**Dancing musical toy robot with a light propeller**

**Who and why**
- For children from three years, and for parents tired of buying batteries. It plays tunes, records and repeats a voice, and dances by itself on a table or hard, level floor.
- We are a toy maker with our own tools and lines. It must suit a yearly run and quick assembly by hand.

**What it does**
- Raises both arms, spreads both legs and steps sideways.
- Spins on the spot by at least one full turn in a figure.
- Draws rings of light above its head. The propeller must be harmless to a finger.
- Ends every dance standing on its feet.

**Targets**
- 200,000 a year.
- As packed, with the propeller across: at most 240 mm high, 170 wide and 90 deep.
- At most 400 g.
- Plays for 0.75 h on a charge, from a nominal 3.7 V supply inside.
- Works cost: USD 8 at most.

**Must fit**
- Our 5 V USB charging lead, which ends in a 3.5 x 1.35 mm barrel plug.

**Safety**
- EN 71-1 and IEC 62115.
- A child leans on the head or propeller with 110 N.
- A child pulls a hand or the propeller with 90 N.
- No gap that opens and closes on a finger at the waist or hips.
- The battery door's screws stay with the door.

**Shop and suppliers**
- In the house: plastics moulding, blow moulding, welding, printing, painting and assembly.
- Nearby: toolmakers, die casters, wire, sheet and turned-part shops, rubber and textile firms, electronics assemblers, and traders in motors, cells and fasteners.

**Design reasoning**

## What the dance asks for

Four limbs, a side step and a spin must come from a body under 170 mm wide. At 400 g it weighs 3.9 N. The hard cases are lifting that weight back onto spread legs, starting the spin, and a child's 110 N lean.

The cost aim rules out a motor for each movement, so I look for one motion that does them all.

## One crank for four limbs and a spin

| Choice | Taken | Rejected | Why it loses |
|---|---|---|---|
| Dance drive | One motor and crank | Geared motors at four limbs and a turntable | Five motors, five drivers and their leads, against the cost aim |
| What the crank moves | The whole gearbox, 12 mm up and down | Fixed gearbox with a sliding frame | The spinning post would have to slide through its own gear |
| Spin | Rubber disc between the legs | Driven foot wheels | The drive would have to cross a hip that swings 45° |
| Lamp supply | Two slip rings | Cells in the propeller | A second battery compartment, with its own captive screws |

The crank's pin, at a throw of 6 mm, runs in a slot of the torso's rear shell. As the crank turns, the gearbox slides down between guide ribs. Slots in its wings take the levers' pins and swing the arms 40° and the legs 45°.

The legs' spread lowers the body. After 9.7 mm of stroke the disc meets the floor. At the bottom the wheels hang 6 mm clear, and the robot stands on the disc alone.

## Enough turns while the disc is down

The disc is on the floor for 103° of the crank's turn. One full spin therefore needs at least 3.5 turns of the post for each turn of the crank. The gears give 3.17 x 22/16 = 4.35, so the post turns 1.25 times. The first skid takes some of that.

The reduction from motor to crank is 36/10 x 4 x 4 x 38/12 = 182. At 2,900 rpm the crank makes 16 rpm.

**Lifting.** If the legs carried 400 g at full spread, each pin would need 1.95 N x 32.8 / 17.7 = 3.6 N, or 7.2 N for both. Over 6 mm that is 43 mN m before friction. The motor gives 0.59 mN m x 182.4 x 0.6 = 65 mN m.

**Starting the spin.** I estimate 90 to 140 mN m for a fifth of a second, or up to 1.3 mN m at the motor. It stalls at about 0.59 / (1 - 2,900 / 3,600) = 3 mN m, so by calculation its reserve covers this. This must be tested.

**A held limb.** A spring-loaded clutch on the second shaft should slip at about 220 mN m at the crank, before the motor stalls.

**Leaning.** With the robot on its disc, 110 N passes through post, gearbox and crank. The crank's shaft bends over 5.35 mm: 110 x 5.35 / 4.2 mm³ = 140 MPa. That is why it is 3.5 mm thick, while the other gear shafts are 2 mm.

## Side steps from passive wheels

Each heel has two 20 mm wheels on one axle. The rear wheel is fast on the axle with a ratchet. The front one runs free, so that the foot can swivel. Both feet can roll the same way only. When the legs spread, one foot holds and the other rolls; when they close, they change roles.

## A propeller that a child can grab

A flat motor drives the 115 mm rotor directly. Taking the drive from the dance gearbox would need a coupling that slides 12 mm, and the propeller would stop whenever the dance does. At stall the motor gives about 3 mN m, or 0.05 N at the tip. The blow of a tip at 9 m/s still has to be worked out.

A push must not reach the motor. The crown plate has a 1.8 mm ledge between the rotor's stem and a thrust collar, with 0.3 mm on each side. A 110 N push on the hub lands on about 48 mm², or 2.3 MPa. On a blade's end it gives 110 x 47 / 34 mm³ = 150 MPa, and PC yields near 60: the blades must be thicker, or bend and spring back. A pull goes through the collar, which rests on the upper slip ring and the sleeve's shoulder.

Eight lamps sit at radii from 17 to 52 mm, so each draws its own ring.

## Closing the waist

The gearbox ends in a drum of 22.4 mm diameter, inside a 22.9 mm collar. It fills the collar over the whole stroke. Below it a straight skirt of the same 22.4 mm runs down to the disc. A flared cone would rise 12 mm against the pelvis here and could catch a finger. The disc's edge stands out by only 0.8 mm and stays at least 16 mm below the collar, so a 12 mm finger has room. The disc's lugs are 15.6 mm across and fit inside the skirt.

One finger gap is left. As the legs close, the space between skirt and thighs shrinks from 16 to 6 mm. The thighs have to end 12 mm from the skirt without baring the hips' balls. That shape still has to be worked out, and the model doesn't have it. The shoulders and hips are balls on the torso, and each limb cups its ball.

## Materials and processes at 200,000 a year

| Pieces | Material | Process | What it asks of the shape |
|---|---|---|---|
| Head, torso, limbs, door, skirt, wheels, button, motor bracket | ABS | Injection moulding | Walls near 1.8 mm, draft, shells parted front and rear |
| Visor, chest panel, ears, hands | Clear ABS grades | Injection moulding | Hidden flanges for gates and fixing |
| Rotor halves | PC | Injection moulding, ultrasonic welding | Tongue along each blade |
| Gearbox, sleeve | PA6 | Injection moulding | Play for swelling at the guides |
| Gears, clutch disc, crank, levers, ratchets, pawls, thrust collar | Acetal, but zinc for the arm levers | Injection moulding, die casting | Gates off or sunk below running faces |
| Floor disc | TPU | Injection moulding | Two lugs for the drive |
| Shafts, axles, post | C10C steel | Cold heading, knurling, nickel plating | Chamfered ends |
| Slip rings | Brass | Sawn from tube, plated | Plain ring |
| Brushes | Phosphor bronze | Stamping | Constant 0.2 mm |
| Clutch spring | Spring steel | Coiling | |
| Boards | FR4 | Etching and reflow | |

Moulded gears need no cutting, and two of the wheels come in one piece with their pinions. This also serves the cost aim.

## Power and wires

The 700 mAh pouch cell is 6 mm thick and lies behind the crank's track. A round 14 mm cell would push the back out by more than 6 mm and move weight rearward. At about 0.6 A in play, 700 mAh lasts 1.2 h.

The cell, both motors, speaker, microphone, switches, plugs and lamps are bought. So are the screws, of which 26 are one 2.2 x 8 mm type.

Five pairs of wires climb the neck. A pair passes each shoulder to the hand's lamp. The dance motor's pair has a loop for the 12 mm lift. An optical sensor on the main board sees the gearbox at the top of its stroke, so the controller can stop with the feet down.

## Building and opening it

1. Fill the gearbox's rear half, close it, then fit crank, skirt and disc.
2. Build the propeller unit on the crown plate, and fit it to the head's front shell.
3. Lay panel, button and board in the torso's front shell. Add the head, levers and limbs.
4. Lay in the gearbox with the limbs closed and the crank at its timing hole.
5. Close the head, plug in the back's leads and close the torso. Add cell and door.

Two captive screws open the battery door. Four more free the back, and the limbs stay in place.

## Check against the brief

| Target | Verdict |
|---|---|
| 240 x 170 x 90 mm | Met: 211 x 153 x 76 mm, propeller across |
| 400 g | To be tested: estimated at 370 g, of which zinc in place of acetal in the arm levers takes 20 g |
| 0.75 h at 3.7 V | To be tested: 1.2 h by calculation |
| Arms, legs, side step | Swings met, 40° and 45°; the step's grip to be tested |
| One full spin | To be tested: 1.25 turns less the skid |
| Ends on its feet | To be tested with the sensor |
| Tunes and voice | To be tested: speaker and microphone are there, tune memory is planned on the main board |
| Rings of light, harmless propeller | Eight rings, 0.05 N at the tip; to be tested |
| 110 N on head or propeller | Missed at the blades' ends, 150 MPa; elsewhere to be tested: 140 MPa in the crank's shaft |
| 90 N on the propeller | Missed at the blades' ends: 90 x 47 / 34 = 120 MPa, which needs the same change to the blades; elsewhere to be tested |
| 90 N on a hand | Missed in the crank's shaft: with the arms up at the dead point, 90 x 58 / 12.4 = 420 N on the lever's pin gives 420 x 5.35 / 4.2 = 540 MPa, and C10C yields near 300. It must be thicker or of harder steel. Lever to be tested: pulled sideways, a lever of acetal would yield at about 70 N. It is die-cast in zinc, which bears about three times acetal's stress (70 x 3 = 210 N); shoulder and wing must prove the 90 N too |
| No finger gap | Missed at the hips: the space between skirt and thighs closes from 16 to 6 mm; the balls' cups are to be tested. Met at the waist: 0.25 mm a side round the drum, and at least 16 mm between the disc's edge and the collar |
| Captive door screws | To be tested: a 2.2 mm thread behind a 1.9 mm hole holds by only 0.15 mm a side; if it slips out, the hole must shrink toward the 1.5 mm neck |
| Charging plug | Met: 3.5 x 1.35 mm socket |
| EN 71-1, IEC 62115 | To be tested |
| 200,000 a year | Not shown: moulding, die casting, heading and stamping suit it, but mould cavities and the time for hand assembly, with 36 screws, must be worked out |
| USD 8 | Not costed; one dance motor, moulded gears and one main screw serve it, but pieces and assembly must be priced |

These weak spots stay open. On its small disc the robot tips at about 6°, so it needs a level floor. At either dead point of the crank the clutch cannot relieve a pulled limb, so the crank's shaft must be made stronger. The propeller needs about 0.55 mN m of the 0.6 that its motor is rated for, so its speed has little margin: if it runs slow in the test, brush friction or blade drag must come down.

design.py (build123d, millimetres) builds the pieces and their assembly, and ends with product, the parts list, where each made piece names the folder of its shop programs. Its other words: bodies: what moves as one, the first standing still; joins: how the copies of a body hold; joints: a tree, each at 0 in the pose drawn; loops: pins that close a linkage; couples: gears, screws, belts and cables; followers: pushed along until they touch; cables: drawn only; order: each copy with the way it comes from, and how far; show: about six seconds of the product at work; bends: pressed aside as the other moves; yearly: how many are made in a year; spec: the ratings, loads, sizes and flows of such a product; drives: what moves each axis. Part 1 of 3:

FILE: design.py
"""Dancing musical toy robot with a light propeller.

One motor and one crank do the dance. The crank's pin runs in a slot of the rear shell, so the gearbox itself
goes down and up; its wings swing arms and legs outward, and its post sets the turning floor disc on the ground.
"""

import math
from functools import cache

from build123d import *


def symmetric(right):
    """A whole outline from its right half."""
    return right + [(-x, z, r) for x, z, r in reversed(right) if x]


def oblong(x0, x1, z0, z1, r=0):
    return [(x0, z0, r), (x1, z0, r), (x1, z1, r), (x0, z1, r)]


def pair(x, z):
    return [(x, z), (-x, z)]


def polar(r, angle):
    return r * math.cos(math.radians(angle)), r * math.sin(math.radians(angle))


def bearing(at):
    return math.degrees(math.atan2(at[1], at[0]))


# Outlines are corners (x, z, radius), counter-clockwise. Shells part on the plane y = 0. Right is +x.
FRONT, REAR = -1, 1
WALL = 1.8
RIB = 1.2
DRAFT, PIN_DRAFT = 1, 0.6
PLAY = 0.15
RUN = 0.3  # end play of what turns or slides
GLUE = 0.025
GROOVE, BAND, GROOVE_DEEP = 0.8, 2.2, 0.45
LEAD_IN = 0.5
GATE_WELL_DEEP = 0.4  # sinks the stub of a pin gate
PIN_CORE = 1.6  # keeps a thick pin from sinking

# Thread-forming screws for plastics, 2.2
SCREW_D, SCREW_LONG, SCREW_MID, SCREW_SHORT = 2.2, 8, 6.5, 5
SCREW_HEAD, SCREW_HEAD_H = 4.2, 1.8
PILOT, SCREW_HOLE = 1.75, 2.4
BOSS = 4.6
SPIGOT, SPIGOT_H = 5, 1
WELL, WELL_TUBE = 4.6, 7
SCREW_Y = 2.4  # floor of the wells
CAPTIVE_LONG, CAPTIVE_THREAD, CAPTIVE_NECK, CAPTIVE_HOLE = 11, 4.5, 1.5, 1.9  # the door's screws stay in it, to IEC 62115

# Head, about its own centre
HEAD_Z = 157
HEAD_LONG, HEAD_R = 64, 37.8  # half axes
HEAD_WALL = 2
HEAD_END, HEAD_END_SLOPE = 57.5, 0.1
LIP, LIP_H = 0.95, 1.2
VISOR = symmetric([(0, -8.3, 25), (40, -2.5, 1), (40, 9, 1), (29.5, 21.3, 0.8), (25.4, 16.8, 0.8), (0, 21.6, 110)])
FLANGE, FLANGE_T = 1.5, 1.2  # behind visor and chest panel
EYE_AT, EYE_SIZE, EYE_PROUD = (18, 5.7), (7, 8.8), 0.4
BROW_BAND, BROW_LINE = [(0, 27.2), (13, 26.2), (26, 23.2)], [(26, 23.2), (41, 30.4)]
CHIN_BAND, CHIN_LINE = [(0, -25.2), (11.3, -24.1), (21.6, -21.2)], [(19.5, -5), (24.2, -31.5)]
HEAD_SCREWS = pair(27, 27.5) + pair(42, -18)
NECK, NECK_STEP = (23, 14.5), 1.5
NECK_BOTTOM, NECK_GROOVE = -40.6, (-39.15, -36.95)
EAR_X, EAR_ROOT, EAR_TIP, EAR_H, EAR_WALL = 55.9, 16.5, 14.2, 8, 1.5
EAR_FLANGE_R, EAR_FLANGE = 17.6, (-3.7, -2.4)
EAR_RIB_X = 50.8
CROWN, CROWN_CORNER = (42, 28), 6
CROWN_WALL, CROWN_FOOT, CROWN_TAB = 1.5, 27.5, (24, 35.4)
CROWN_RIB_X = 9
SPEAKER_D, SPEAKER_H, SPEAKER_Y = 36, 5.5, 29
SOUND_HOLE, SOUND_RINGS = 2, [(0, 1), (6, 5), (12.5, 10)]  # radius and count

# Propeller drive, in the head's coordinates
BRACKET, BRACKET_Z, BRACKET_T, BRACKET_RIB_H = (38, 24), 16, 1.8, 2.5
BRACKET_SCREWS = pair(15.5, 0)
PROP_MOTOR_D, PROP_MOTOR_L, PROP_MOTOR_SHAFT, PROP_MOTOR_HOLES = 24.4, 12.3, 8, 8.5  # RF-300
PROP_MOTOR_TABS, PROP_MOTOR_TAB_L = PROP_MOTOR_D * 0.33, 2.5
SLEEVE_D, SLEEVE_Z = 6, (18.6, 42)
SLEEVE_COLLAR = (25.6, 27.1)
RING_D, RING_H = 7, 3.5
THRUST_D, THRUST_T, LEDGE_T = 10.5, 1.2, 1.8  # the crown plate's ledge lies between this collar and the rotor's stem
BRUSH_T, BRUSH_R, BRUSH_FOOT, BRUSH_H, BRUSH_LEAF, BRUSH_LONG = 0.2, 0.6, 6, 3.4, 2, 18
BRUSH_AT, BRUSH_PRESS = (15, 7.25), 0.5  # 0.13 N on a greased ring
BRUSH_LEVELS = [21.5, 26.5]

# Rotor, about its parting plane
ROTOR_Z, ROTOR_SPAN, ROTOR_WIDE, ROTOR_HALF, ROTOR_WALL = 205, 115, 9, 2.5, 1.2
HUB_R, HUB_H = 10.5, 6
STUB_Y, STUB_WIDE = 12.8, 6.6
STEM_D = 11
ROTOR_BOARD, ROTOR_BOARD_HUB, ROTOR_BOARD_T = (111.8, 6), 15, 0.8
ROTOR_TONGUE = 0.9
ROTOR_LAMPS = [(17 + 5 * k) * (-1) ** k for k in range(8)]  # one for each ring of light
ROTOR_PADS, ROTOR_WIRE_WAY = pair(3.7, 0), 1.2

# Torso, z from the floor. Rows: height, half width, depth in front, depth behind (the last
TORSO_ROWS = [(54, 41.5, 29.5, 34), (62, 43.2, 32, 36), (71, 43.9, 33, 36), (80, 43.6, 33, 36), (89, 42.8, 32.5, 36),
              (98, 41.3, 31.3, 36), (106, 38.5, 29.3, 35), (114, 34, 25, 31.5), (121, 29, 19, 24)]
TORSO_FULLNESS = {FRONT: 2.5, REAR: 3.6}
TORSO_TRIM = symmetric([(33, 56, 0), (50, 67.5, 0), (50, 120, 0)])
BACK_Y = 31
PELVIS_ROWS = [(42, 12, 10.5, 10.5), (45, 21, 17, 17), (49, 27.5, 21.5, 21.5), (54, 31.5, 25, 25), (60, 33, 26.5, 26.5)]
PELVIS_FULLNESS = 2.2
PELVIS_LINE = [(0, 47.5), (11, 49), (21, 53.5)]
COLLAR_R, COLLAR_Z = 13.2, (41, 43.6)
WAIST_BAND, WAIST_WIDE = [(29, 89.4), (46, 86.6)], 3.2
SHOULDER, SHOULDER_R = (39, 113), 9
WIRE_SLOT, WIRE_SLOT_DEEP = (-75, 22), 2.4  # in the shoulder's rear half
HIP, HIP_R = (28, 50), 10.3
PANEL = symmetric([(0, 78.3, 120), (22, 80.2, 1.5), (31, 90.7, 1.5), (20.7, 110.3, 1.5)])
BUTTON_AT, BUTTON_D, BUTTON_Y = (7.5, 69.5), 12, -34.2
BUTTON_SEAT, BUTTON_FLANGE, BUTTON_PLAY = -29.9, 14.4, 0.4  # the play is free travel before the switch
GUIDE_Z, GUIDE_X, GUIDE_CHEEK, GUIDE_PLAY = 87, 28.9, 2.4, 0.45  # the play lets the nylon wings swell
WIRE_GRIPS, GRIP_DEEP = {"hand": (34.8, 1.2), "dance": (38.4, 1.6)}, 3.4  # place and width of the slots in the front guide rib
FENCE_Z = 71  # from here up to the guide rib a wall keeps the leads off the wing
TRACK_WALL = 2.4
# The back of the torso
DOOR, DOOR_T = (-27, 27, 70, 108), 1.6
BAY_Y, BAY_WALL = 21.8, 1.5
DOOR_TABS, DOOR_TAB = [-14, 14], (6, 1.6, 1.2)
DOOR_SCREWS, DOOR_EAR, DOOR_WELL = pair(16, 66), 7, 2
DOOR_FIELD, DOOR_FIELD_H = symmetric([(24.5, 72.5, 1.5), (24.5, 105.5, 1), (20, 105.5, 0.6), (16, 99.5, 1)]), 0.6
CELL, CELL_AT = (41.5, 30, 6), (-6.8, 89)  # pouch cell 603040
CELL_PLUG, CELL_PLUG_AT, CELL_LEAD_BEND = (7.9, 13, 4.8), (21.3, 90.5), 5.1  # JST PH, in line
BAY_RIB, BAY_RIB_H = (16.35, 17.25, 82, 98), 5  # keeps the plug off the cell
BAY_WINDOW = (18.5, 24.5, 72.5, 82)  # lets the cell's socket through on its lead
SWITCH_Z, SWITCH_Y, SWITCH_HOLES, SWITCH_KNOB, SWITCH_TRAVEL = 63.8, 25.1, 7.5, 3, 3
SWITCH_RECESS, SWITCH_GRIP = (11, 8, 0.6), (11.7, 59.8)  # the grip holds the switch's lead
SOCKET_AT, SOCKET_D = (26.5, 63.4), 6  # for a 3.5 x 1.35 barrel plug
MIC_AT, MIC_D, MIC_H, MIC_PORT = (-27.5, 64.5), 6, 2.7, 1.5

# Main board, about its own origin. Its wide part reaches out beside the gearbox's wings
BOARD = symmetric([(34, -19, 3), (34, 6.3, 1.5), (23.5, 6.3, 1), (23.5, 24, 1.5)])
BOARD_T, BOARD_Y, BOARD_Z = 1.6, -17.4, 79
BOARD_SCREWS, BOARD_HOLE = pair(20, -6.2), 2.4
BOARD_REST = (-4, -17)
TACT_AT, TACT_H, TACT_TRAVEL = (BUTTON_AT[0], BUTTON_AT[1] - BOARD_Z), 7, 0.25
HOME_SENSOR_AT = (15, 14)  # sees the gearbox's front only at the top of its stroke
PH, ZH = (2, 3.9, 4.5, 6, 8), (1.5, 3, 3.5, 4.5, 5.6)  # JST: pitch, width beyond the pins, thickness, height of the header, and with its plug
PLUG_KINDS = {"Head": (PH, 10), "Back": (PH, 7), "Motor": (PH, 2), "Microphone": (ZH, 3), "Hand": (ZH, 2)}  # only the two hands' plugs are alike
PLUG_X = 31.2
PLUGS = {  # on the board's rear face: place and turn. The head's lies flat and opens upward; the others open to the rear
    "Head-1": (0, 20, 0), "Back-1": (PLUG_X, -8.2, 90), "Motor-1": (-PLUG_X, -4, 90), "Microphone-1": (-PLUG_X, -12, 90), "Hand-1": (PLUG_X, 3.2, 0), "Hand-2": (-PLUG_X, 3.2, 0)}
LEAD_PINS = {  # each lead's plug and its first pin there
    "left ear": ("Head-1", 1), "propeller": ("Head-1", 3), "brushes": ("Head-1", 5), "speaker": ("Head-1", 7), "right ear": ("Head-1", 9),
    "switch": ("Back-1", 1), "socket": ("Back-1", 3), "cell": ("Back-1", 5), "dance": ("Motor-1", 1), "microphone": ("Microphone-1", 1), "right hand": ("Hand-1", 1), "left hand": ("Hand-2", 1)}

# Gearbox, at the top of its stroke
MODULE, PRESSURE_ANGLE, SHIFT = 0.5, 20, 0.35
PINION_BACKLASH, WHEEL_BACKLASH = 0.03, 0.11
PINION, MOTOR_CROWN, WHEEL, POST_CROWN, LAST_PINION, CRANK_WHEEL, POST_PINION = 10, 36, 40, 22, 12, 38, 16
GEAR_Z = 81.5
GEAR_X = MODULE * (PINION + WHEEL) / 2
SHAFT_D, SHAFT_L, SHAFT_PLAY = 2, 30, 0.1
SHAFT_BORE = SHAFT_D + SHAFT_PLAY
CRANK_SHAFT_D, CRANK_SHAFT_L = 3.5, 32
PRESS = 0.02  # light, so that no hub splits: the shaft's knurl carries the torque
TAPER_PRESS = 0.04  # the rotor's seat, which a screw draws home
CASE_Y, CASE_R, CASE_WALL = 14, 12.8, 1.5
HUB_END = CASE_Y - CASE_WALL - 0.2
MOTOR_Z, MOTOR_D, MOTOR_FLATS, MOTOR_L, MOTOR_SHAFT, MOTOR_BOSS, MOTOR_TABS = 100.3, 20.4, 15.4, 25.1, 11.8, 6.15, 7.6
NOSE_D, NOSE_Z = 9, 41.3
DRUM_R, DRUM_TOP = 11.2, 56.6  # the nose's foot fills the pelvis's collar over the whole stroke, so no gap opens above the skirt
POST_D, POST_Z, POST_COLLAR, POST_COLLAR_Z = 3, (33.5, 77), (5, 1), 64
WING_T = 2
WING_X, WING_RAIL_X = 28.5, 30.5  # beside the board's plugs, and where the wing slides in its guide
WINGS = symmetric([(10, DRUM_TOP - 0.5, 0), (19.5, 58.6, 2), (23.3, 61.5, 2), (23.3, 68.3, 0), (WING_X, 68.3, 2), (WING_X, 83.5, 0), (WING_RAIL_X, 85.5, 1),
                   (WING_RAIL_X, 100.8, 0), (32.3, 102, 1.5), (32.3, 109, 2), (28, 113.4, 2)])
CASE_SCREWS, LUG, LUG_H = pair(24.5, 72) + pair(16, 98), 6, 6
THROW, CRANK_D, CRANK_T, CRANK_HUB, CRANK_PIN = 6, 18, 2.5, 7.5, 5
TIMING_HOLE, TIMING_R = 1.5, 6.5  # in crank and case: they line up at the top of the stroke
MOTOR_GRIP_Z = 108  # holds the motor's lead
CRANK_Y = CASE_Y + RUN
CLUTCH_Y, CLUTCH_D, CLUTCH_T, CLUTCH_PIPS = (-9.5, -7), 11, 1.8, 4
SPRING_D, SPRING_WIRE, SPRING_COILS, SPRING_FREE = 3.6, 0.45, 12, 14.5
WHEEL_Y, CLUTCH_PINION_Y, CRANK_WHEEL_Y = (5, 7.5), 4.3, (8, 11.6)
MOTOR_PINION_H, POST_PINION_H = 5, 2.5  # the post's pinion turns inside the motor crown's teeth
MOTOR_CROWN_Y = (-6, -5)  # its web leaves the clutch gear room to ride over the pips
STROKE = 2 * THROW
CRANK_RATIO = MOTOR_CROWN / PINION * (WHEEL / PINION) ** 2 * CRANK_WHEEL / LAST_PINION

# Skirt and floor disc, z from the floor
SKIRT_TOP, SKIRT_WALL = 40.7, 1.6  # as wide as the drum, so that no flare rises against the pelvis
DISC_D, DISC_Z, DISC_T, DISC_HUB = 24, 22, 3, 1.2
DISC_KEY, DISC_KEY_R = (2.6, 3, 1.5), 6.5

# Levers, about their pivots
LEVER_T, LEVER_PIN, LEVER_HUB, LEVER_EYE, LEVER_END = 4, 4.6, 12, 8, 7.6
LEVER_WIDE, LEVER_ROOT, LEVER_LINK = 10, 8.4, 6  # of the tongue, the pin's arm, and the link between an arm's two screws
LEVER_Y = -RUN - LEVER_T / 2
ARM_PIN, LEG_PIN = (-21, -6), (-11, 14)
ARM_GUSSET = [(0, 0), (-12, -7.4), (1.2, -8.2)]
HIP_HUB_D, HIP_HUB_LONG, HIP_BORE, HIP_END_PLAY = 7.6, 9, 5.3, 0.1  # keeps the body upright on its legs
HIP_FACES = [LEVER_Y + way * (HIP_HUB_LONG / 2 + HIP_END_PLAY) for way in (FRONT, REAR)]

# Arm, about the shoulder
UPPER_ARM = [(1.8, -11, 2), (8.2, -26, 3), (23.3, -15.2, 3), (12.3, 4.5, 1.8), (6, 0, 1)]
ELBOW = [(6.8, -18.5, 2), (13, -31, 2), (24.5, -22, 2), (17, -11, 2)]
FOREARM = [(5.6, -27.3, 3), (14, -43, 3), (31.4, -38, 3), (31, -26, 12), (27, -13.6, 3), (21, -14.8, 6)]
ARM_PILLOWS = [(UPPER_ARM, 8.5, 2.6), (ELBOW, 7, 2), (FOREARM, 10, 3.2)]  # outline, half depth, width of the round edge
ARM_PANELS = [([(8, -14.5, 1), (11, -21, 1), (18.5, -15, 1.5), (13.8, -6.5, 1.5)], 8.5), ([(12.5, -30.5, 1), (16.5, -38, 1), (26.8, -35, 1.5), (25.5, -24.5, 1.5)], 10)]
ARM_SCREWS = [(13.6, -14.1), (18.6, -26.1)]
WRIST, WRIST_ANGLE = (22.7, -40.5), 16
CUP_GAP, CUP_LEAN = 0.6, 0.22
# Hand, about the wrist
PALM = [(-7.5, -0.4, 4), (-7.5, -19, 5), (10.3, -20.5, 5.5), (10.3, -7, 6), (6.5, -0.4, 3)]
FINGERS = [(-6.8, -13, 3), (-5.5, -23.3, 4), (7, -24.6, 5), (8.3, -14, 3)]
HAND_PILLOWS = [(PALM, 8.3, 4.5), (FINGERS, 7, 3)]
KNUCKLES = [(-5.8, -6, 3.2), (-5.7, -13.5, 3.3), (7.6, -13, 3.6)]  # ball of the thumb, its tip, back of the hand
HAND_CREASES = [[(-1.8, -4.5), (-2.6, -14.5)], [(-2.6, -14.5), (3.5, -12.5)], [(3.5, -12.5), (4.5, -17.5)]]  # thumb, and curled fingers
HAND_WALL, HAND_NECK, HAND_FLANGE, HAND_FLANGE_Z = 1.6, 4.6, 6, (2.3, 4.1)
HAND_RIB_Z = 4.4
LAMP_D = 3

# Leg, about the hip
THIGH = [(-11.8, -9.8, 2), (-5.6, -20, 3), (17.8, -11.8, 3), (13.8, -1.5, 2.5)]
SHIN = [(-6.3, -13, 3), (-1.5, -27, 3), (18, -21, 3), (13.5, -8, 3)]
ANKLE = [(-5.3, -19.6, 4), (-2, -39, 5), (20, -39, 5), (32, -28.5, 5), (18, -13, 5)]
SHOE = [(-3.3, -27.5, 4), (-2.9, -50.6, 9), (49, -43.5, 6.5), (43.5, -28.8, 8)]
LEG_PILLOWS = [(THIGH, 11.5, 2.4), (SHIN, 10, 2), (ANKLE, 26.5, 6.5, (-0.13, 0)), (SHOE, 23.2, 4.5, (-0.16, -0.12))]  # last: slope of the face
LEG_DEEP = 30  # from here bosses and ribs grow toward the parting
ANKLE_BOSS, ANKLE_BOSS_R, ANKLE_DOME_R, ANKLE_BOSS_Y = (17.5, -28.8), 6.8, 3.8, 26
AXLE = (6.2, -40)
WHEEL_D, WHEEL_SPAN = 20, (17.5, 22.5)
WHEEL_HUB, WHEEL_SEAT, AXLE_BORE, IDLER_BORE = 5.2, 12, 2.15, 2.2
HEEL_GAP = (-8, 16.7, -60, -31)
HEEL_EYES, HEEL_EYE, HEEL_PEG, HEEL_HALF = [(3, -27), (21.5, -41.2)], 4.8, 2.4, WHEEL_SPAN[0] - 0.6
HEEL_LINKS = [(-1.6, -36.5), (12.3, -47)]
LEG_SCREWS, LEG_PEG, LEG_PILOT = [(9.5, -23.5), (35, -36)], (6.3, -15.6), 19
RATCHET_TEETH, RATCHET_R, RATCHET_T, RATCHET_HUB = 12, (3.9, 4.5), 4, 5
PAWL_AT, PAWL_ANGLE, PAWL_PEG, PAWL_T, PAWL_LEAF, PAWL_TIP = 16.5, 45, (4, 2.2), 1.6, 0.8, (1.5, 3.5)
PAWL_PRESS = 0.08

# Pin gates that lie in a running face are sunk in wells: radius, width, the face's z, and the way that it looks
GATES = {"Clutch gear": (3.4, 2.4, CLUTCH_Y[1], 1), "Clutch pinion": (1.95, 1.2, HUB_END, 1), "Post crown": (2.05, 1.2, HUB_END, 1),
         "Crank gear": (7, 2.4, CRANK_WHEEL_Y[1], 1), "Skirt": (5, 2.4, SKIRT_TOP, 1)}

DOWN, UP = (Align.CENTER, Align.CENTER, Align.MAX), (Align.CENTER, Align.CENTER, Align.MIN)


# ---------------------------------------------------------------- forms that many pieces share

def lean(depth, draft=DRAFT):
    return abs(depth) * math.tan(math.radians(draft))


def across(y):
    """The sketch plane at y, with x to the right and z up; it extrudes toward the front."""
    return Plane.XZ.offset(-y)


def corners(outline, y, inset=0, slope=(0, 0)):
    """The round corners of an outline at y, moved in by inset, on a plane that may slope with x and z.

    Each is its start, apex and end, and the weight of the apex that makes these a circular arc.
    """
    arcs = []
    for k, (x, z, r) in enumerate(outline):
        here = Vector(x, 0, z)
        back, ahead = ((Vector(p[0], 0, p[1]) - here).normalized() for p in (outline[k - 1], outline[(k + 1) % len(outline)]))
        half, convex = math.acos(back.dot(ahead)) / 2, 1 if back.cross(ahead).Y > 0 else -1
        here += (back + ahead).normalized() * (convex * inset / math.sin(half))
        run = r and max(r - convex * inset, 0.5) / math.tan(half)
        arcs.append(([Vector(p.X, y + slope[0] * p.X + slope[1] * p.Z, p.Z) for p in (here + back * run, here, here + ahead * run)], math.sin(half)))
    return arcs


def ring(outline, y, inset=0):
    arcs, edges = corners(outline, y, inset), []
    for ((start, apex, end), _), (following, _) in zip(arcs, arcs[1:] + arcs[:1]):
        if start != end:
            edges.append(Edge.make_tangent_arc(start, apex - start, end))
        edges.append(Edge.make_line(end, following[0]))
    return Wire(edges)


def slab(outline, root, tip, inset=0, draft=DRAFT):
    """A prism along y that narrows from root to tip."""
    if not draft:
        return Solid.extrude(Face(ring(outline, root, inset)), (0, tip - root, 0))
    return Solid.make_loft([ring(outline, root, inset), ring(outline, tip, inset + lean(tip - root, draft))], ruled=True)


def rod(at, root, tip, d, draft=DRAFT):
    """A pin along y, d across at its tip and thicker at its root."""
    plane, long = Plane((at[0], root, at[1]), z_dir=(0, tip - root, 0)), abs(tip - root)
    return Solid.make_cone(d / 2 + lean(long, draft), d / 2, long, plane) if draft else Solid.make_cylinder(d / 2, long, plane)


def hole(at, y0, y1, d):
    return rod(at, y0, y1, d, 0)


def fin(outline, root, tip):
    """A rib along y that has this outline at its tip."""
    return slab(outline, root, tip, -lean(tip - root, PIN_DRAFT), PIN_DRAFT)


def pillow(side, inset, outline, depth, edge, slope=(0, 0)):
    """Half a cushion: the outline at the parting, swelling to a face at depth. Four control rings keep its draft all the way."""
    deep, wide = depth - inset, edge - inset / 2
    rings = [corners(outline, side * deep * up, inset + lean(deep * up, 1.5) + wide * over, [side * up * s for s in slope]) for up, over in ((0, 0), (0.62, 0), (0.96, 0.12), (1, 1))]
    sides, ends = [], ([], [])
    for k in range(len(outline)):
        bend, flank = [arcs[k][0] for arcs in rings], [[arcs[k][0][2], arcs[(k + 1) % len(outline)][0][0]] for arcs in rings]
        weights = [1, rings[0][k][1], 1]
        sides += [Face.make_bezier_surface(bend, [weights] * len(rings)), Face.make_bezier_surface(flank)]
        for edges, row in zip(ends, (0, -1)):
            edges += [Edge.make_bezier(*bend[row], weights=weights), Edge.make_line(*flank[row])]
    return Solid(Shell(sides + [Face(Wire(edges)) for edges in ends])).fix()


def hull(rows, side, power, inset):
    """Half a trunk, lofted upward through superellipses that lean in from the parting."""
    sections = []
    for k, row in enumerate(rows):
        below, above = rows[max(k - 1, 0)], rows[min(k + 1, len(rows) - 1)]
        wide, deep = (row[i] - inset * math.hypot(1, (above[i] - below[i]) / (above[0] - below[0])) for i in (1, 2 if side == FRONT else 3))
        points = []
        for step in range(13):
            c, s = polar(1, 15 * step)
            r = (abs(c) ** power + abs(s) ** power) ** (-1 / power)
            points.append(Vector((wide - lean(deep * r * s, 1.5)) * r * c, side * deep * r * round(s, 9), row[0]))
        ways = [Vector(-lean(1, 1.5), way * side, 0) * (deep * math.pi / 12) for way in (1, -1)]
        sections.append(Wire([Edge.make_spline(points, ways, parameters=list(range(13)), scale=False), Edge.make_line(points[-1], points[0])]))
    return Solid.make_loft(sections)


def dome(at, r, side):
    """Half a ball on the parting plane."""
    return Solid.make_sphere(r, Plane((at[0], 0, at[1]), x_dir=(0, 0, 1), z_dir=(0, side, 0)), angle1=0)


def half_round(z0, z1, sizes, side):
    """Half an upright round or oval bar on the parting plane."""
    with BuildPart() as bar:
        with BuildSketch(Plane.XY.offset(z0)):
            Circle(sizes[0]) if sizes[0] == sizes[1] else Ellipse(*sizes)
            split(bisect_by=Plane.XZ, keep=Keep.TOP if side == FRONT else Keep.BOTTOM)
        extrude(amount=z1 - z0, dir=(0, 0, 1))
    return bar.part


def panel_lines(lines, side, under, start=2, ways=(1, -1)):
    """The cutter for styling grooves, each a line and its width, from start outward, less the body under the skin."""
    with BuildPart() as cutter:
        with BuildSketch(across(side * start)):
            for line, wide in lines:
                if len(line) == 3:
                    SlotArc(Edge.make_three_point_arc((-line[2][0], line[2][1]), line[0], line[2]), wide)
                else:
                    for way in ways:
                        a, b = (Vector(way * x, z) for x, z in line)
                        SlotCenterPoint((a + b) / 2, b, wide)
        extrude(amount=-side * 45)
        add(under, mode=Mode.SUBTRACT)
    return cutter.part


def flared_slot(at, long, wide, mouth, floor):
    """A slot along x, with a lead-in at its mouth."""
    with BuildPart() as cutter:
        with BuildSketch(across(mouth)):
            with Locations(at):
                SlotCenterToCenter(long, wide + 2 * LEAD_IN)
        extrude(amount=-LEAD_IN, taper=45)
        with BuildSketch(across(mouth)):
            with Locations(at):
                SlotCenterToCenter(long, wide)
        extrude(amount=mouth - floor)
    return cutter.part


def wire_grip(wide, mouth, floor):
    """A flared slot in the edge of a rib that lies across z; a pair of wires is pushed down into it."""
    half, way = wide / 2, math.copysign(1, floor - mouth)
    right = [(half + 0.7, mouth - way), (half + 0.7, mouth), (half, mouth + way), (half - 0.03, floor)]
    with BuildPart() as cutter:
        with BuildSketch():
            Polygon(*(right + [(-x, y) for x, y in reversed(right)])[::int(way)], align=None)
        extrude(amount=RIB, both=True)
    return cutter.part


def gate_well(name):
    r, d, face, way = GATES[name]
    return Solid.make_cone(d / 2, d / 2 - 0.1, GATE_WELL_DEEP, Plane((r, 0, face), z_dir=(0, 0, -way)))


def pilot(deep):
    """A screw's hole, down from z = 0."""
    r = PILOT / 2 + lean(SCREW_SHORT, PIN_DRAFT)
    return Solid.make_cone(r, r - lean(deep, PIN_DRAFT), deep, Plane(origin=(0, 0, 0), z_dir=(0, 0, -1)))


def pilot_hole(at, mouth, floor):
    return Plane((at[0], mouth, at[1]), z_dir=(0, mouth - floor, 0)) * pilot(abs(floor - mouth))


def screw_boss(at, root, shoulder):
    return rod(at, root, shoulder, WELL_TUBE - 0.6, PIN_DRAFT)


def screw_spigot(at, shoulder, tip=SPIGOT_H):
    r = SPIGOT / 2 - 0.04
    return to_rear(at) * turned([(0, shoulder), (r + lean(tip - shoulder, PIN_DRAFT), shoulder), (r, tip - 0.4), (r - 0.4, tip), (0, tip)])


def screw_tube(at, root, face=0):
    return rod(at, root, face, WELL_TUBE, PIN_DRAFT)


def screw_well(at, top, face=0):
    """From behind: room for driver and head, the hole, and the socket for the front shell's spigot."""
    return rod(at, top, face + SCREW_Y, WELL, PIN_DRAFT).fuse(hole(at, face, top - 1, SCREW_HOLE), hole(at, face - 1, face + SPIGOT_H, SPIGOT + 0.05))


def turned(points):
    """A body of revolution about z through (radius, z) corners."""
    with BuildPart() as part:
        with BuildSketch(Plane.XZ):
            Polygon(*points, align=None)
        revolve(axis=Axis.Z)
    return part.part


def bore(d, z0, z1, chamfer_by=0.25):
    """A hole along z with a lead-in at both mouths."""
    r, c = d / 2, chamfer_by
    return turned([(0, z0), (r + c, z0), (r, z0 + c), (r, z1 - c), (r + c, z1), (0, z1)])


# ---------------------------------------------------------------- head

@cache
def head_body(side, inset=0):
    end, r = HEAD_END - inset, HEAD_R + 1
    with BuildPart() as body:
        with BuildSketch(Plane.XZ):
            Ellipse(HEAD_LONG - inset, HEAD_R - inset)
            Polygon((-end, 0), (end, 0), (end - HEAD_END_SLOPE * r, r), (HEAD_END_SLOPE * r - end, r), align=None, mode=Mode.INTERSECT)
            if side == REAR:
                mirror(about=Plane.XZ, mode=Mode.REPLACE)
        revolve(axis=Axis.X, revolution_arc=180)
    return body.part


def head_openings():
    """For the crown plate, the ears and the neck."""
    with BuildPart() as cutter:
        with BuildSketch(Plane.XY.offset(CROWN_FOOT + CROWN_WALL + PLAY)):
            RectangleRounded(*CROWN, CROWN_CORNER)
        extrude(amount=40)
        for way in (1, -1):
            with BuildSketch(Plane.YZ.offset(way * (EAR_X + EAR_FLANGE[1]))):
                Circle(EAR_ROOT + PLAY)
            extrude(amount=way * 40)
        with BuildSketch(Plane.XY.offset(-HEAD_R + 10)):
            Ellipse(NECK[0] - WALL, NECK[1] - WALL)
        extrude(amount=-40)
    return cutter.part


def head_shell(side, inner):
    """What both head shells have: neck, seats for ears and crown plate, brow line and the holes for the ears' lamps."""
    deep = side * HEAD_R
    with BuildPart() as room:
        add(head_body(side, HEAD_WALL))
        add(inner, mode=Mode.SUBTRACT)
        for way in (1, -1):
            add(fin(oblong(*sorted((way * EAR_RIB_X, way * (EAR_RIB_X + RIB))), -HEAD_R, HEAD_R), deep, 0), mode=Mode.SUBTRACT)
            x = way * CROWN_RIB_X
            rib = fin(oblong(x - RIB / 2, x + RIB / 2, CROWN_FOOT - 3, HEAD_R), deep, side * (CROWN[1] / 2 + 0.6))
            notch = slab(oblong(x - 2, x + 2, CROWN_FOOT, CROWN_FOOT + CROWN_WALL + 0.1), 0, side * (CROWN_TAB[1] / 2 + PLAY), draft=0)
            add(rib - notch, mode=Mode.SUBTRACT)
    with BuildPart() as shell:
        add(head_body(side))
        add(half_round(NECK_GROOVE[0] - 0.5, NECK_GROOVE[1] + 0.5, NECK, side))
        for span in ((NECK_GROOVE[1], -HEAD_R + 8), (NECK_BOTTOM, NECK_GROOVE[0])):
            add(half_round(*span, [size + NECK_STEP for size in NECK], side) & slab(oblong(-30, 30, *span), 0, side * 17, draft=PIN_DRAFT))
        add(room.part, mode=Mode.SUBTRACT)
        lines = [(BROW_BAND, BAND), (BROW_LINE, GROOVE)] + [(CHIN_BAND, BAND), (CHIN_LINE, GROOVE)] * (side == FRONT)
        add(panel_lines(lines, side, head_body(side, GROOVE_DEEP)), mode=Mode.SUBTRACT)
        with Locations(Plane.YZ):
            Cylinder(LAMP_D / 2 + 0.03, 2 * EAR_X, mode=Mode.SUBTRACT)
    return shell.part


def head_lip(inset, high):
    """The band along the parting where the front shell's lip enters the rear shell."""
    with BuildPart() as lip:
        with BuildSketch(across(0)):
            Ellipse(HEAD_LONG - inset, HEAD_R - inset)
            Ellipse(HEAD_LONG - HEAD_WALL, HEAD_R - HEAD_WALL, mode=Mode.SUBTRACT)
            Rectangle(2 * (EAR_RIB_X - high), 2 * HEAD_R, mode=Mode.INTERSECT)
            Rectangle(2 * (NECK[0] + NECK_STEP + 2 - high), 2 * HEAD_R, mode=Mode.SUBTRACT)
        extrude(amount=-high)
    return lip.part


def make_head_front():
    with BuildPart() as shell:
        add(head_shell(FRONT, [rod(at, -HEAD_R, 0, SPIGOT, PIN_DRAFT) for at in HEAD_SCREWS]))
        add(head_lip(HEAD_WALL - LIP, LIP_H))
        add([screw_spigot(at, 0) for at in HEAD_SCREWS])
        add([pilot_hole(at, SPIGOT_H, -16) for at in HEAD_SCREWS], mode=Mode.SUBTRACT)
        add(slab(VISOR, -15, -45, draft=0), mode=Mode.SUBTRACT)
        add(head_openings(), mode=Mode.SUBTRACT)
    return shell.part


def make_head_rear():
    r = SPEAKER_D / 2
    with BuildPart() as seat:
        add(rod((0, 0), HEAD_R, SPEAKER_Y - 2, SPEAKER_D + 2.6))
        add(hole((0, 0), 0, SPEAKER_Y, SPEAKER_D + 2 * PLAY), mode=Mode.SUBTRACT)
        add(rod((0, 0), SPEAKER_Y, HEAD_R, 2 * (r - 1.6)), mode=Mode.SUBTRACT)
    with BuildPart() as shell:
        add(head_shell(REAR, [seat.part, *[screw_tube(at, HEAD_R) for at in HEAD_SCREWS]]))
        add(head_lip(HEAD_WALL - LIP - 0.1, LIP_H + 0.2), mode=Mode.SUBTRACT)
        add([screw_well(at, HEAD_R) for at in HEAD_SCREWS], mode=Mode.SUBTRACT)
        with BuildSketch(across(HEAD_R + 1)):
            for radius, count in SOUND_RINGS:
                with PolarLocations(radius, count, 90):
                    Circle(SOUND_HOLE / 2)
        extrude(amount=HEAD_R + 1 - SPEAKER_Y, mode=Mode.SUBTRACT)
        add(head_openings(), mode=Mode.SUBTRACT)
    return shell.part


def window(skin, outline, wall):
    """A pane that lies flush in its opening, with a flange behind the wall. skin(inset) is the body that it is cut from."""
    with BuildPart() as pane:
        add(skin(0) & slab(outline, -12, -45, PLAY, 0))
        add(skin(wall + 0.05) & slab(outline, -12, -45, -FLANGE, 0))
        add(skin(wall + FLANGE_T), mode=Mode.SUBTRACT)
        add(skin(wall - 0.3) & slab(outline, -11, -45, WALL, 0), mode=Mode.SUBTRACT)
    return pane.part


def make_visor():
    with BuildPart() as eyes:
        with BuildSketch(across(-HEAD_R - 2)):
            with Locations(*pair(*EYE_AT)):
                Ellipse(*EYE_SIZE)
        extrude(amount=-15)
        add(head_body(FRONT, -EYE_PROUD), mode=Mode.INTERSECT)
        add(head_body(FRONT, 1), mode=Mode.SUBTRACT)
    with BuildPart() as visor:
        add(window(lambda inset: head_body(FRONT, inset), VISOR, HEAD_WALL))
        add(eyes.part)
    return visor.part


def make_ear():
    low, high = EAR_FLANGE
    with BuildPart() as ear:
        add(turned([(0, low), (EAR_FLANGE_R, low), (EAR_FLANGE_R, high), (EAR_ROOT, high), (EAR_ROOT - 0.1, 0.8), (EAR_ROOT - 1, 1.4), (EAR_TIP, EAR_H), (0, EAR_H + 0.5)]))
        fillet(ear.edges().filter_by(GeomType.CIRCLE).sort_by(Axis.Z)[-1], 1.5)
        add(turned([(0, low), (EAR_ROOT - EAR_WALL - 0.2, low), (EAR_ROOT - EAR_WALL - 0.8, 1), (EAR_TIP - EAR_WALL, EAR_H - EAR_WALL), (0, EAR_H + 0.5 - EAR_WALL)]), mode=Mode.SUBTRACT)
    return ear.part


THRUST_Z = SLEEVE_COLLAR[1] + RING_H
LEDGE_Z = THRUST_Z + THRUST_T + RUN
STEM_LONG = SLEEVE_Z[1] - (LEDGE_Z + LEDGE_T + RUN)


def make_crown_plate():
    """The floor of its well is the rotor's stop both ways, so that a push or a pull passes the motor by."""
    well = STEM_D / 2 + RUN
    long, wide = (size - 2 * PLAY for size in CROWN)
    top = lambda inset: head_body(REAR, inset).rotate(Axis.X, 90)
    with BuildPart() as room:
        with BuildSketch(Plane.XY.offset(CROWN_FOOT - 1)):
            RectangleRounded(long - 2 * CROWN_WALL, wide - 2 * CROWN_WALL, CROWN_CORNER - CROWN_WALL)
        extrude(amount=12, taper=DRAFT)
        add(top(CROWN_WALL), mode=Mode.INTERSECT)
        with Locations((0, 0, LEDGE_Z)):
            Cone(well + CROWN_WALL - 0.1, well + CROWN_WALL + 0.1, HEAD_R - LEDGE_Z, align=UP, mode=Mode.SUBTRACT)
    foot = BRACKET_Z + BRACKET_T
    with BuildPart() as plate:
        with BuildSketch(Plane.XY.offset(CROWN_FOOT)):
            RectangleRounded(long, wide, CROWN_CORNER)
        extrude(amount=12, taper=DRAFT)
        add(top(0), mode=Mode.INTERSECT)
        with BuildSketch(Plane.XY.offset(CROWN_FOOT)):
            RectangleRounded(*CROWN_TAB, 1)
        extrude(amount=CROWN_WALL)
        add(room.part, mode=Mode.SUBTRACT)
        with Locations(*[(x, y, foot) for x, y in BRACKET_SCREWS]):
            Cone(BOSS / 2, BOSS / 2 + 0.2, HEAD_R - 2 - foot, align=UP)
            add(pilot(15), rotation=(180, 0, 0), mode=Mode.SUBTRACT)
        with Locations((0, 0, LEDGE_Z + LEDGE_T)):
            Cone(well - 0.05, well + 0.05, HEAD_R - LEDGE_Z, align=UP, mode=Mode.SUBTRACT)
        add(bore(SLEEVE_D + 2 * RUN, LEDGE_Z, LEDGE_Z + LEDGE_T), mode=Mode.SUBTRACT)
    return plate.part


def brush_places():
    return [Rot(0, 0, 180 * k) * Pos(*BRUSH_AT, z) for k, z in enumerate(BRUSH_LEVELS)]


def make_motor_bracket():
    with BuildPart() as bracket:
        with BuildSketch():
            RectangleRounded(*BRACKET, 4)
            Circle(3.1, mode=Mode.SUBTRACT)
            with Locations(*BRACKET_SCREWS):
                Circle(SCREW_HOLE / 2, mode=Mode.SUBTRACT)
            with Locations((0, PROP_MOTOR_HOLES), (0, -PROP_MOTOR_HOLES)):
                Circle(1.1, mode=Mode.SUBTRACT)
        extrude(amount=BRACKET_T)
        with BuildSketch(Plane.XY.offset(BRACKET_T)):
            with GridLocations(0, BRACKET[1] - RIB, 1, 2):
                Rectangle(BRACKET[0] - 8, RIB)
        extrude(amount=BRACKET_RIB_H, taper=DRAFT)
        for place in brush_places():
            x, y, z = place.position
            for up, near in ((0, 1), (1, BRUSH_FOOT / 2)):  # a pad under the brush's foot, and the fence that it lies against
                with BuildSketch(Plane(Pos(0, 0, up - BRACKET_Z) * place)):
                    with Locations((-0.5, near)):
                        Rectangle(BRUSH_FOOT - 2, BRUSH_FOOT / 2 + RIB - near, align=(Align.CENTER, Align.MIN))
                extrude(amount=BRACKET_Z - z - up, taper=-PIN_DRAFT)
            with Locations((x, y, 0)):
                Cone(BOSS / 2 + 0.4, BOSS / 2 + 0.25, z - BRACKET_Z, align=UP)
            with Locations((x, y, z - BRACKET_Z)):
                add(pilot(z - BRACKET_Z), mode=Mode.SUBTRACT)
    return bracket.part


SLEEVE_TAPER = THRUST_Z + THRUST_T  # from here up


def sleeve_radius(z):
    return SLEEVE_D / 2 - GLUE - lean(z - SLEEVE_TAPER, PIN_DRAFT)


def make_sleeve():
    """Hub on the propeller motor's knurled shaft. It carries the slip rings, and their wires in two grooves."""
    (low, high), (under, over) = SLEEVE_Z, SLEEVE_COLLAR
    r, tip = sleeve_radius(SLEEVE_TAPER), sleeve_radius(high)
    with BuildPart() as sleeve:
        add(turned([(0, low), (r - 0.4, low), (r - 0.1, under - RING_H - 0.3), (r, under - RING_H), (r, under), (RING_D / 2, under), (RING_D / 2, over), (r, over),
                    (r, SLEEVE_TAPER), (tip, high - 0.4), (tip - 0.3, high), (0, high)]))
        add(bore(SHAFT_D - PRESS, low, under - 1), mode=Mode.SUBTRACT)
        with Locations((0, 0, high)):
            add(pilot(high - under + 1), mode=Mode.SUBTRACT)
        with BuildSketch(Plane.XY.offset(under)):
            with Locations(*pair(r + 0.6, 0)):
                Rectangle(3, 1)
        extrude(amount=high - under, both=True, taper=-PIN_DRAFT, mode=Mode.SUBTRACT)
    return sleeve.part


def make_slip_ring():
    with BuildPart() as slip_ring:
        Cylinder(RING_D / 2, RING_H, align=UP)
        Cylinder(SLEEVE_D / 2, RING_H, align=UP, mode=Mode.SUBTRACT)
    return slip_ring.part


def make_thrust_collar():
    """Pressed on the sleeve, down onto the upper slip ring."""
    with BuildPart() as collar:
        Cylinder(THRUST_D / 2, THRUST_T, align=UP)
        add(bore(2 * sleeve_radius(SLEEVE_TAPER) - TAPER_PRESS, 0, THRUST_T, 0.1), mode=Mode.SUBTRACT)
    return collar.part


BRUSH_FACE = BRUSH_AT[1] - RING_D / 2 + BRUSH_PRESS  # from its screw to the face that rubs


def make_brush():
    half, outer = BRUSH_FOOT / 2, BRUSH_R + BRUSH_T
    with BuildPart() as brush:
        with BuildSketch(Plane.YZ) as section:
            Polygon((half, 0), (half, BRUSH_T), (BRUSH_T - BRUSH_FACE, BRUSH_T), (BRUSH_T - BRUSH_FACE, BRUSH_H), (-BRUSH_FACE, BRUSH_H), (-BRUSH_FACE, 0), align=None)
            corners = section.vertices().filter_by(lambda v: v.X < 0 and v.Y < 1).sort_by(Axis.X)
            fillet(corners[0], outer)
            fillet(section.vertices().sort_by_distance(corners[1])[0], BRUSH_R)
        extrude(amount=half, both=True)
        with Locations((0, -BRUSH_FACE, BRUSH_H)):
            Box(BRUSH_LONG, BRUSH_T, BRUSH_LEAF, align=(Align.MAX, Align.MIN, Align.MAX))
        Cylinder(SCREW_HOLE / 2, 1, mode=Mode.SUBTRACT)
    return brush.part


# ---------------------------------------------------------------- rotor

STUBS = [(0, STUB_Y), (0, -STUB_Y)]
ROTOR_FLOOR = ROTOR_HALF - ROTOR_WALL
STUB_H = {-1: 2.2, 1: 3}


def rotor_body(way, inset=0):
    """Arms and hub of the upper (1) or lower (-1) half."""
    r, high = HUB_R - inset, HUB_H - inset
    with BuildPart() as arms:
        with BuildSketch():
            SlotOverall(ROTOR_SPAN - 2 * inset, ROTOR_WIDE - 2 * inset)
        extrude(amount=way * (ROTOR_HALF - inset), taper=5)
        if not inset:
            fillet(arms.faces().sort_by(Axis.Z)[-(way > 0)].edges(), 1.4)
    with BuildPart() as body:
        add(turned([(0, 0), (r, 0), (r - 0.6, way * high), (0, way * high)]))
        fillet(body.edges().filter_by(GeomType.CIRCLE).sort_by(Axis.Z)[-(way > 0)], (5.4 if way > 0 else 3) - inset)
        add(arms.part)
    return body.part


def rotor_half(way):
    with BuildPart() as half:
        with BuildSketch():
            SlotCenterToCenter(2 * STUB_Y, STUB_WIDE, 90)
        extrude(amount=way * STUB_H[way], taper=3)
        fillet(half.faces().sort_by(Axis.Z)[-(way > 0)].edges(), 0.8)
        add(rotor_body(way))
        add(rotor_body(way, ROTOR_WALL), mode=Mode.SUBTRACT)
    return half.part


def hub_ribs(way, edge, spans):
    """Across the hub, as far as the board's face. Through them a push on the top goes straight down to the stem."""
    with BuildPart() as ribs:
        with BuildSketch(Plane.XY.offset(edge)):
            for y0, y1 in spans:
                with Locations((0, (y0 + y1) / 2)):
                    Rectangle(ROTOR_WALL - 0.2, y1 - y0)
        extrude(amount=way * HUB_H, taper=-PIN_DRAFT)
        add(rotor_body(way, ROTOR_WALL / 2).fuse(Cylinder(HUB_R - 1.5 * ROTOR_WALL, 2 * ROTOR_FLOOR, mode=Mode.PRIVATE)), mode=Mode.INTERSECT)
    return ribs.part


def make_rotor_top():
    """Round the hub and along each blade a tongue enters the base and holds the board down; the seam beside it is welded ultrasonically."""
    long, wide = (size - 2 * ROTOR_WALL for size in (ROTOR_SPAN, ROTOR_WIDE))
    r, foot = HUB_R - ROTOR_WALL, ROTOR_BOARD_T - ROTOR_FLOOR
    with BuildPart() as top:
        add(rotor_half(1))
        add(hub_ribs(1, foot, [(-HUB_R, HUB_R)]))
        for grow, high in ((-0.15, foot), (0.2, ROTOR_FLOOR + 0.1)):
            with BuildSketch():
                SlotOverall(long + grow, wide + grow)
                SlotOverall(long - 0.15 - 2 * ROTOR_TONGUE, wide - 0.15 - 2 * ROTOR_TONGUE, mode=Mode.SUBTRACT)
                Circle(r - ROTOR_TONGUE / 2, mode=Mode.SUBTRACT)
            extrude(amount=high)
        add(turned([(r - 1.1, foot), (r - 0.2, foot), (r - 0.1, 0), (r + 0.2, 0), (r + 0.3, HUB_H / 3), (r - 1.2, HUB_H - 2)]))
        with Locations(*STUBS):
            Cylinder(SCREW_HOLE / 2, HUB_H, align=UP, mode=Mode.SUBTRACT)
        with Locations(*[(x, y, ROTOR_WALL) for x, y in STUBS]):
            Cylinder(SCREW_HEAD / 2 + 0.1, 3, align=UP, mode=Mode.SUBTRACT)
    return top.part


def make_rotor_base():
    beside_screw = SCREW_HEAD / 2 + 0.5
    with BuildPart() as base:
        add(rotor_half(-1))
        add(hub_ribs(-1, -ROTOR_FLOOR, [(-HUB_R, -beside_screw), (beside_screw, HUB_R)]))
        with Locations((0, 0, -HUB_H)):
            Cone(STEM_D / 2 - 0.15, STEM_D / 2, STEM_LONG, align=DOWN)
            Cone(*(sleeve_radius(SLEEVE_Z[1] - down) - TAPER_PRESS / 2 for down in (STEM_LONG, 0)), STEM_LONG, align=DOWN, mode=Mode.SUBTRACT)
        with BuildSketch(Plane.XY.offset(-HUB_H)):
            SlotCenterToCenter(2 * ROTOR_PADS[0][0], ROTOR_WIRE_WAY)  # the wires rise in two grooves
        extrude(amount=-STEM_LONG, taper=-PIN_DRAFT, mode=Mode.SUBTRACT)
        with BuildSketch(Plane.XY.offset(-HUB_H)):
            Circle(SCREW_HOLE / 2)
            with Locations(*ROTOR_PADS):
                Circle(ROTOR_WIRE_WAY / 2 - 0.05)  # and pass the floor well clear of the screw's head
        extrude(amount=ROTOR_WALL, mode=Mode.SUBTRACT)
        with Locations(*STUBS):
            Cone(BOSS / 2 - 0.1, BOSS / 2, HUB_H, align=DOWN)
            add(pilot(HUB_H), mode=Mode.SUBTRACT)
    return base.part


def make_rotor_board():
    with BuildPart() as board:
        with BuildSketch():
            SlotOverall(*ROTOR_BOARD)
            Circle(ROTOR_BOARD_HUB / 2)
        extrude(amount=ROTOR_BOARD_T)
    return board.part


# ---------------------------------------------------------------- torso

@cache
def chest(side, inset=0):
    return hull(TORSO_ROWS, side, TORSO_FULLNESS[side], inset)


@cache
def torso_body(side, inset=0):
    with BuildPart() as body:
        add(chest(side, inset))
        add(slab(TORSO_TRIM, 0, side * ((40 if side == FRONT else BACK_Y) - inset), inset), mode=Mode.INTERSECT)
        pelvis = [(z + inset * (k == 0), wide + 3 * inset * (k == 0), *(deep + 2.2 * inset * (k == 0) for deep in depths)) for k, (z, wide, *depths) in enumerate(PELVIS_ROWS)]
        add(hull(pelvis, side, PELVIS_FULLNESS, inset) & slab(oblong(-50, 50, pelvis[0][0] + 0.05, TORSO_ROWS[2][0]), 0, side * 40))
        add([dome(at, r - inset, side) for place, r in ((SHOULDER, SHOULDER_R), (HIP, HIP_R)) for at in pair(*place)])
    return body.part


def swing(pin):
    """How far a lever turns while the gearbox goes down."""
    r = math.hypot(*pin)
    return math.degrees(math.asin(pin[1] / r) - math.asin((pin[1] - STROKE) / r))


def fan(pivot, end, turn, r, wide):
    """What the lever's arm toward end sweeps, out to r."""
    start, half = bearing(end), wide / 2 + RUN
    first, last = (Vector(polar(half, angle)) for angle in (start - 90, start + turn + 90))
    corners = [first, first + polar(r, start), Vector(polar(r + 1, start + turn / 2)), last + polar(r, start + turn), last]
    return slab([(pivot[0] + at.X, pivot[1] + at.Y, 0) for at in corners], 1, -LEVER_T - 2 * RUN, draft=PIN_DRAFT)


def ball_slots(side):
    """Where the levers (in front) and the hands' wires (behind) leave the balls."""
    if side == FRONT:
        arms = [(SHOULDER, SHOULDER_R, ARM_PIN, ARM_SCREWS[0]), (HIP, HIP_R, LEG_PIN, LEG_SCREWS[0])]
        slots = [fan(pivot, end, swing(pin), r + out, wide) for pivot, r, pin, boss in arms for end, out, wide in ((pin, 2, LEVER_ROOT), (boss, 1, LEVER_WIDE))]
        gusset = [Vector(SHOULDER) + Vector(at).rotate(Axis.Z, swing(ARM_PIN)) for at in ARM_GUSSET]
        slots.append(slab([(at.X, at.Y, 0) for at in gusset], 1, -LEVER_T - 2 * RUN, -RUN, PIN_DRAFT))
        slots.append(rod(SHOULDER, 1, -LEVER_T - 2 * RUN, LEVER_HUB + 2 * RUN, PIN_DRAFT))
    else:
        (x, z), (start, end), r = SHOULDER, WIRE_SLOT, SHOULDER_R + 2
        corners = [polar(5.5, start), polar(r, start), polar(r, (start + end) / 2), polar(r, end), polar(5.5, end)]
        slots = [slab([(x + u, z + v, 0) for u, v in corners], -1, WIRE_SLOT_DEEP, draft=0)]
    return slots + [slot.mirror(Plane.YZ) for slot in slots]


def torso_openings():
    """For the neck and the gearbox's nose."""
    with BuildPart() as cutter:
        with BuildSketch(Plane.XY.offset(HEAD_Z + NECK_BOTTOM)):
            Ellipse(NECK[0] + 0.1, NECK[1] + 0.1)
        extrude(amount=60)
        with BuildSketch(Plane.XY.offset(COLLAR_Z[1] + 4)):
            Circle(DRUM_R + 0.25)
        extrude(amount=-60)
    return cutter.part


GUIDE_EDGE = WING_RAIL_X + GUIDE_PLAY


def both_sides(shapes):
    return [*shapes, *[shape.mirror(Plane.YZ) for shape in shapes]]

def guide_ribs(side):
    """The wings slide between the two shells' ribs. The front ones grip the wires; the rear ones close those slots, and carry the fences."""
    low, high = GUIDE_Z - RIB / 2, GUIDE_Z + RIB / 2
    with BuildPart() as rib:
        add(fin(oblong(GUIDE_X, 50, low, high), side * 36, 0))
        if side == FRONT:
            add(slab(oblong(0, GUIDE_EDGE, low - 1, high + 1), 1, -PLAY, draft=0), mode=Mode.SUBTRACT)
            add([Pos(x, 0, GUIDE_Z) * wire_grip(wide, 0, -GRIP_DEEP) for x, wide in WIRE_GRIPS.values()], mode=Mode.SUBTRACT)
        else:
            add(fin(oblong(GUIDE_EDGE, GUIDE_EDGE + RIB, FENCE_Z, GUIDE_Z), 36, 0))
            add(slab(oblong(0, GUIDE_EDGE + GUIDE_CHEEK + RUN, low - 1, high + 1), -1, WING_T + PLAY, draft=0), mode=Mode.SUBTRACT)
    return both_sides([rib.part])


def guide_cheeks():
    """They centre the gearbox as it is laid in."""
    outer = GUIDE_EDGE + GUIDE_CHEEK
    with BuildPart() as cheek:
        with BuildSketch(Plane.XY.offset(GUIDE_Z)):
            Polygon((GUIDE_EDGE, 0), (outer, 0), (outer, WING_T), (GUIDE_EDGE + 1, WING_T), (GUIDE_EDGE, WING_T - 1), align=None)
        extrude(amount=RIB / 2, both=True)
    return both_sides([cheek.part])


def torso_shell(side, inner):
    low, high = COLLAR_Z
    with BuildPart() as room:
        add(torso_body(side, WALL))
        add([*guide_ribs(side), *inner], mode=Mode.SUBTRACT)
    with BuildPart() as collar:
        add(turned([(0, low), (COLLAR_R - LEAD_IN, low), (COLLAR_R, low + LEAD_IN), (COLLAR_R, high), (0, high)]))
        add(slab(oblong(-20, 20, low, HIP[1]), 0, side * 20), mode=Mode.INTERSECT)
    with BuildPart() as shell:
        add(torso_body(side))
        add(panel_lines([(WAIST_BAND, WAIST_WIDE)], side, chest(side, GROOVE_DEEP), 0), mode=Mode.SUBTRACT)
        add(collar.part)
        add(room.part, mode=Mode.SUBTRACT)
        add(torso_openings(), mode=Mode.SUBTRACT)
        add(ball_slots(side), mode=Mode.SUBTRACT)
    return shell.part


def on_board(at):
    return at[0], BOARD_Z + at[1]


PIVOTS = [(at, 0) for at in pair(*SHOULDER)] + [(at, HIP_FACES[1]) for at in pair(*HIP)]  # each with the face of its rear tube


def make_torso_front():
    shoulder, board_face = -LEVER_T - 2 * RUN, BOARD_Y - BOARD_T
    inner = [screw_boss(at, -30, shoulder) for at in pair(*SHOULDER)] + [rod(at, -30, HIP_FACES[0], HIP_HUB_D, PIN_DRAFT) for at in pair(*HIP)]
    inner += [rod(on_board(at), -36, board_face, BOSS) for at in BOARD_SCREWS]
    inner += [rod(on_board(BOARD_REST), -36, board_face, 2), rod(BUTTON_AT, -36, BUTTON_SEAT, BUTTON_FLANGE + 1)]
    with BuildPart() as shell:
        add(torso_shell(FRONT, inner))
        add(guide_cheeks())
        add([screw_spigot(at, shoulder) for at in pair(*SHOULDER)])
        add([screw_spigot(at, HIP_FACES[0], HIP_FACES[1] + SPIGOT_H) for at in pair(*HIP)])
        add([pilot_hole(at, face + SPIGOT_H, WALL - SHOULDER_R + 0.2) for at, face in PIVOTS], mode=Mode.SUBTRACT)
        add([pilot_hole(on_board(at), board_face, board_face + BOARD_T - SCREW_LONG - 0.7) for at in BOARD_SCREWS], mode=Mode.SUBTRACT)
        add(hole(BUTTON_AT, -25, -40, BUTTON_D + 0.5), mode=Mode.SUBTRACT)
        add(panel_lines([(PELVIS_LINE, GROOVE)], FRONT, hull(PELVIS_ROWS, FRONT, PELVIS_FULLNESS, GROOVE_DEEP)), mode=Mode.SUBTRACT)
        add(slab(PANEL, -15, -45, draft=0), mode=Mode.SUBTRACT)
    return shell.part


DOOR_SEAT = BACK_Y - DOOR_T
DOOR_SCREW_SEAT = DOOR_SEAT - DOOR_WELL
DOOR_SCREW_TIP = BACK_Y - DOOR_WELL - CAPTIVE_LONG
DOOR_BOSS_END = DOOR_SCREW_TIP - 0.6
SWITCH_SCREWS = pair(SWITCH_HOLES, SWITCH_Z)
CRANK_PIN_AT = (-GEAR_X, GEAR_Z - THROW)


def door_outline():
    x0, x1, z0, z1 = DOOR
    (x, z), half = DOOR_SCREWS[0], DOOR_EAR / 2
    return symmetric([(x - half, z0, 0), (x - half, z - half, 2), (x + half, z - half, 2), (x + half, z0, 0), (x1, z0, 2), (x1, z1, 2)])


def bay_notches():
    """Through the bay's walls under the door's tabs."""
    top = DOOR[3]
    return [slab(oblong(x - DOOR_TAB[0] / 2 - 0.3, x + DOOR_TAB[0] / 2 + 0.3, top - 3, top + 2.5), BAY_Y - 3, DOOR_SEAT) for x in DOOR_TABS]


def make_torso_rear():
    floor, inside, track_face = BAY_Y - BAY_WALL, BACK_Y - WALL, CRANK_Y + CRANK_T + 0.4
    with BuildPart() as track:  # the crank's pin runs here
        with BuildSketch(across(floor)):
            with Locations(CRANK_PIN_AT):
                SlotCenterToCenter(2 * THROW + 1, CRANK_PIN + RUN + 2 * TRACK_WALL)
        extrude(amount=floor - track_face)
        add(flared_slot(CRANK_PIN_AT, 2 * THROW + 1, CRANK_PIN + RUN, track_face, floor), mode=Mode.SUBTRACT)
    with BuildPart() as grip:
        x, z = SWITCH_GRIP
        add(fin(oblong(x - RIB / 2, x + RIB / 2, z - 4, z + 2.2), BACK_Y, floor))
        add(Pos(x, 0, z) * Rot(0, 90, 0) * wire_grip(WIRE_GRIPS["dance"][1], floor, floor + GRIP_DEEP), mode=Mode.SUBTRACT)
    inner = [screw_tube(at, 36, face) for at, face in PIVOTS]
    inner += [slab(oblong(*DOOR, 2), BACK_Y, floor, -0.2), slab(door_outline(), BACK_Y, DOOR_SEAT - 1.3, -1.3, 0), track.part, grip.part]
    inner += [rod(at, BACK_Y, SWITCH_Y, BOSS) for at in SWITCH_SCREWS]
    thread_start = DOOR_SCREW_TIP + CAPTIVE_THREAD  # above the thread there is room for it when the screw is undone
    inner += [boss for at in DOOR_SCREWS for boss in (rod(at, BACK_Y, DOOR_BOSS_END, BOSS), rod(at, BACK_Y, DOOR_SCREW_SEAT - RIB, DOOR_EAR + 2 * RIB))]
    inner += [rod(MIC_AT, BACK_Y, inside - MIC_H, MIC_D + 2.4)]
    knob, (recess_x, recess_z, recess) = (SWITCH_KNOB + SWITCH_TRAVEL) / 2 + 0.5, SWITCH_RECESS
    with BuildPart() as shell:
        add(torso_shell(REAR, inner))
        add([screw_well(at, 36, face) for at, face in PIVOTS], mode=Mode.SUBTRACT)
        add(slab(door_outline(), DOOR_SEAT, BACK_Y + 1, draft=0), mode=Mode.SUBTRACT)
        add(slab(oblong(*DOOR, 2), BACK_Y, BAY_Y, BAY_WALL - 0.1), mode=Mode.SUBTRACT)
        add([*bay_notches(), slab(oblong(*BAY_WINDOW, 0.6), floor, BAY_Y, draft=0)], mode=Mode.SUBTRACT)
        add(fin(oblong(*BAY_RIB), BAY_Y, BAY_Y + BAY_RIB_H))
        for at in DOOR_SCREWS:
            add(rod(at, DOOR_SEAT, DOOR_SCREW_SEAT, DOOR_EAR - 0.2), mode=Mode.SUBTRACT)
            add([rod(at, DOOR_SCREW_SEAT, thread_start, SCREW_HOLE), pilot_hole(at, thread_start, DOOR_BOSS_END)], mode=Mode.SUBTRACT)
        add([pilot_hole(at, SWITCH_Y, BACK_Y - 0.9) for at in SWITCH_SCREWS], mode=Mode.SUBTRACT)
        add(slab(oblong(-knob, knob, SWITCH_Z - 2, SWITCH_Z + 2, 0.5), inside - 1, BACK_Y + 1, draft=0), mode=Mode.SUBTRACT)
        add(slab(oblong(-recess_x / 2, recess_x / 2, SWITCH_Z - recess_z / 2, SWITCH_Z + recess_z / 2, 1), BACK_Y - recess, BACK_Y + 1, draft=0), mode=Mode.SUBTRACT)
        add(hole(SOCKET_AT, inside - 0.5, BACK_Y + 1, SOCKET_D + 0.2), mode=Mode.SUBTRACT)
        add([hole(MIC_AT, inside - MIC_H, inside, MIC_D + 0.1), hole(MIC_AT, inside, BACK_Y + 1, MIC_PORT)], mode=Mode.SUBTRACT)
    return shell.part
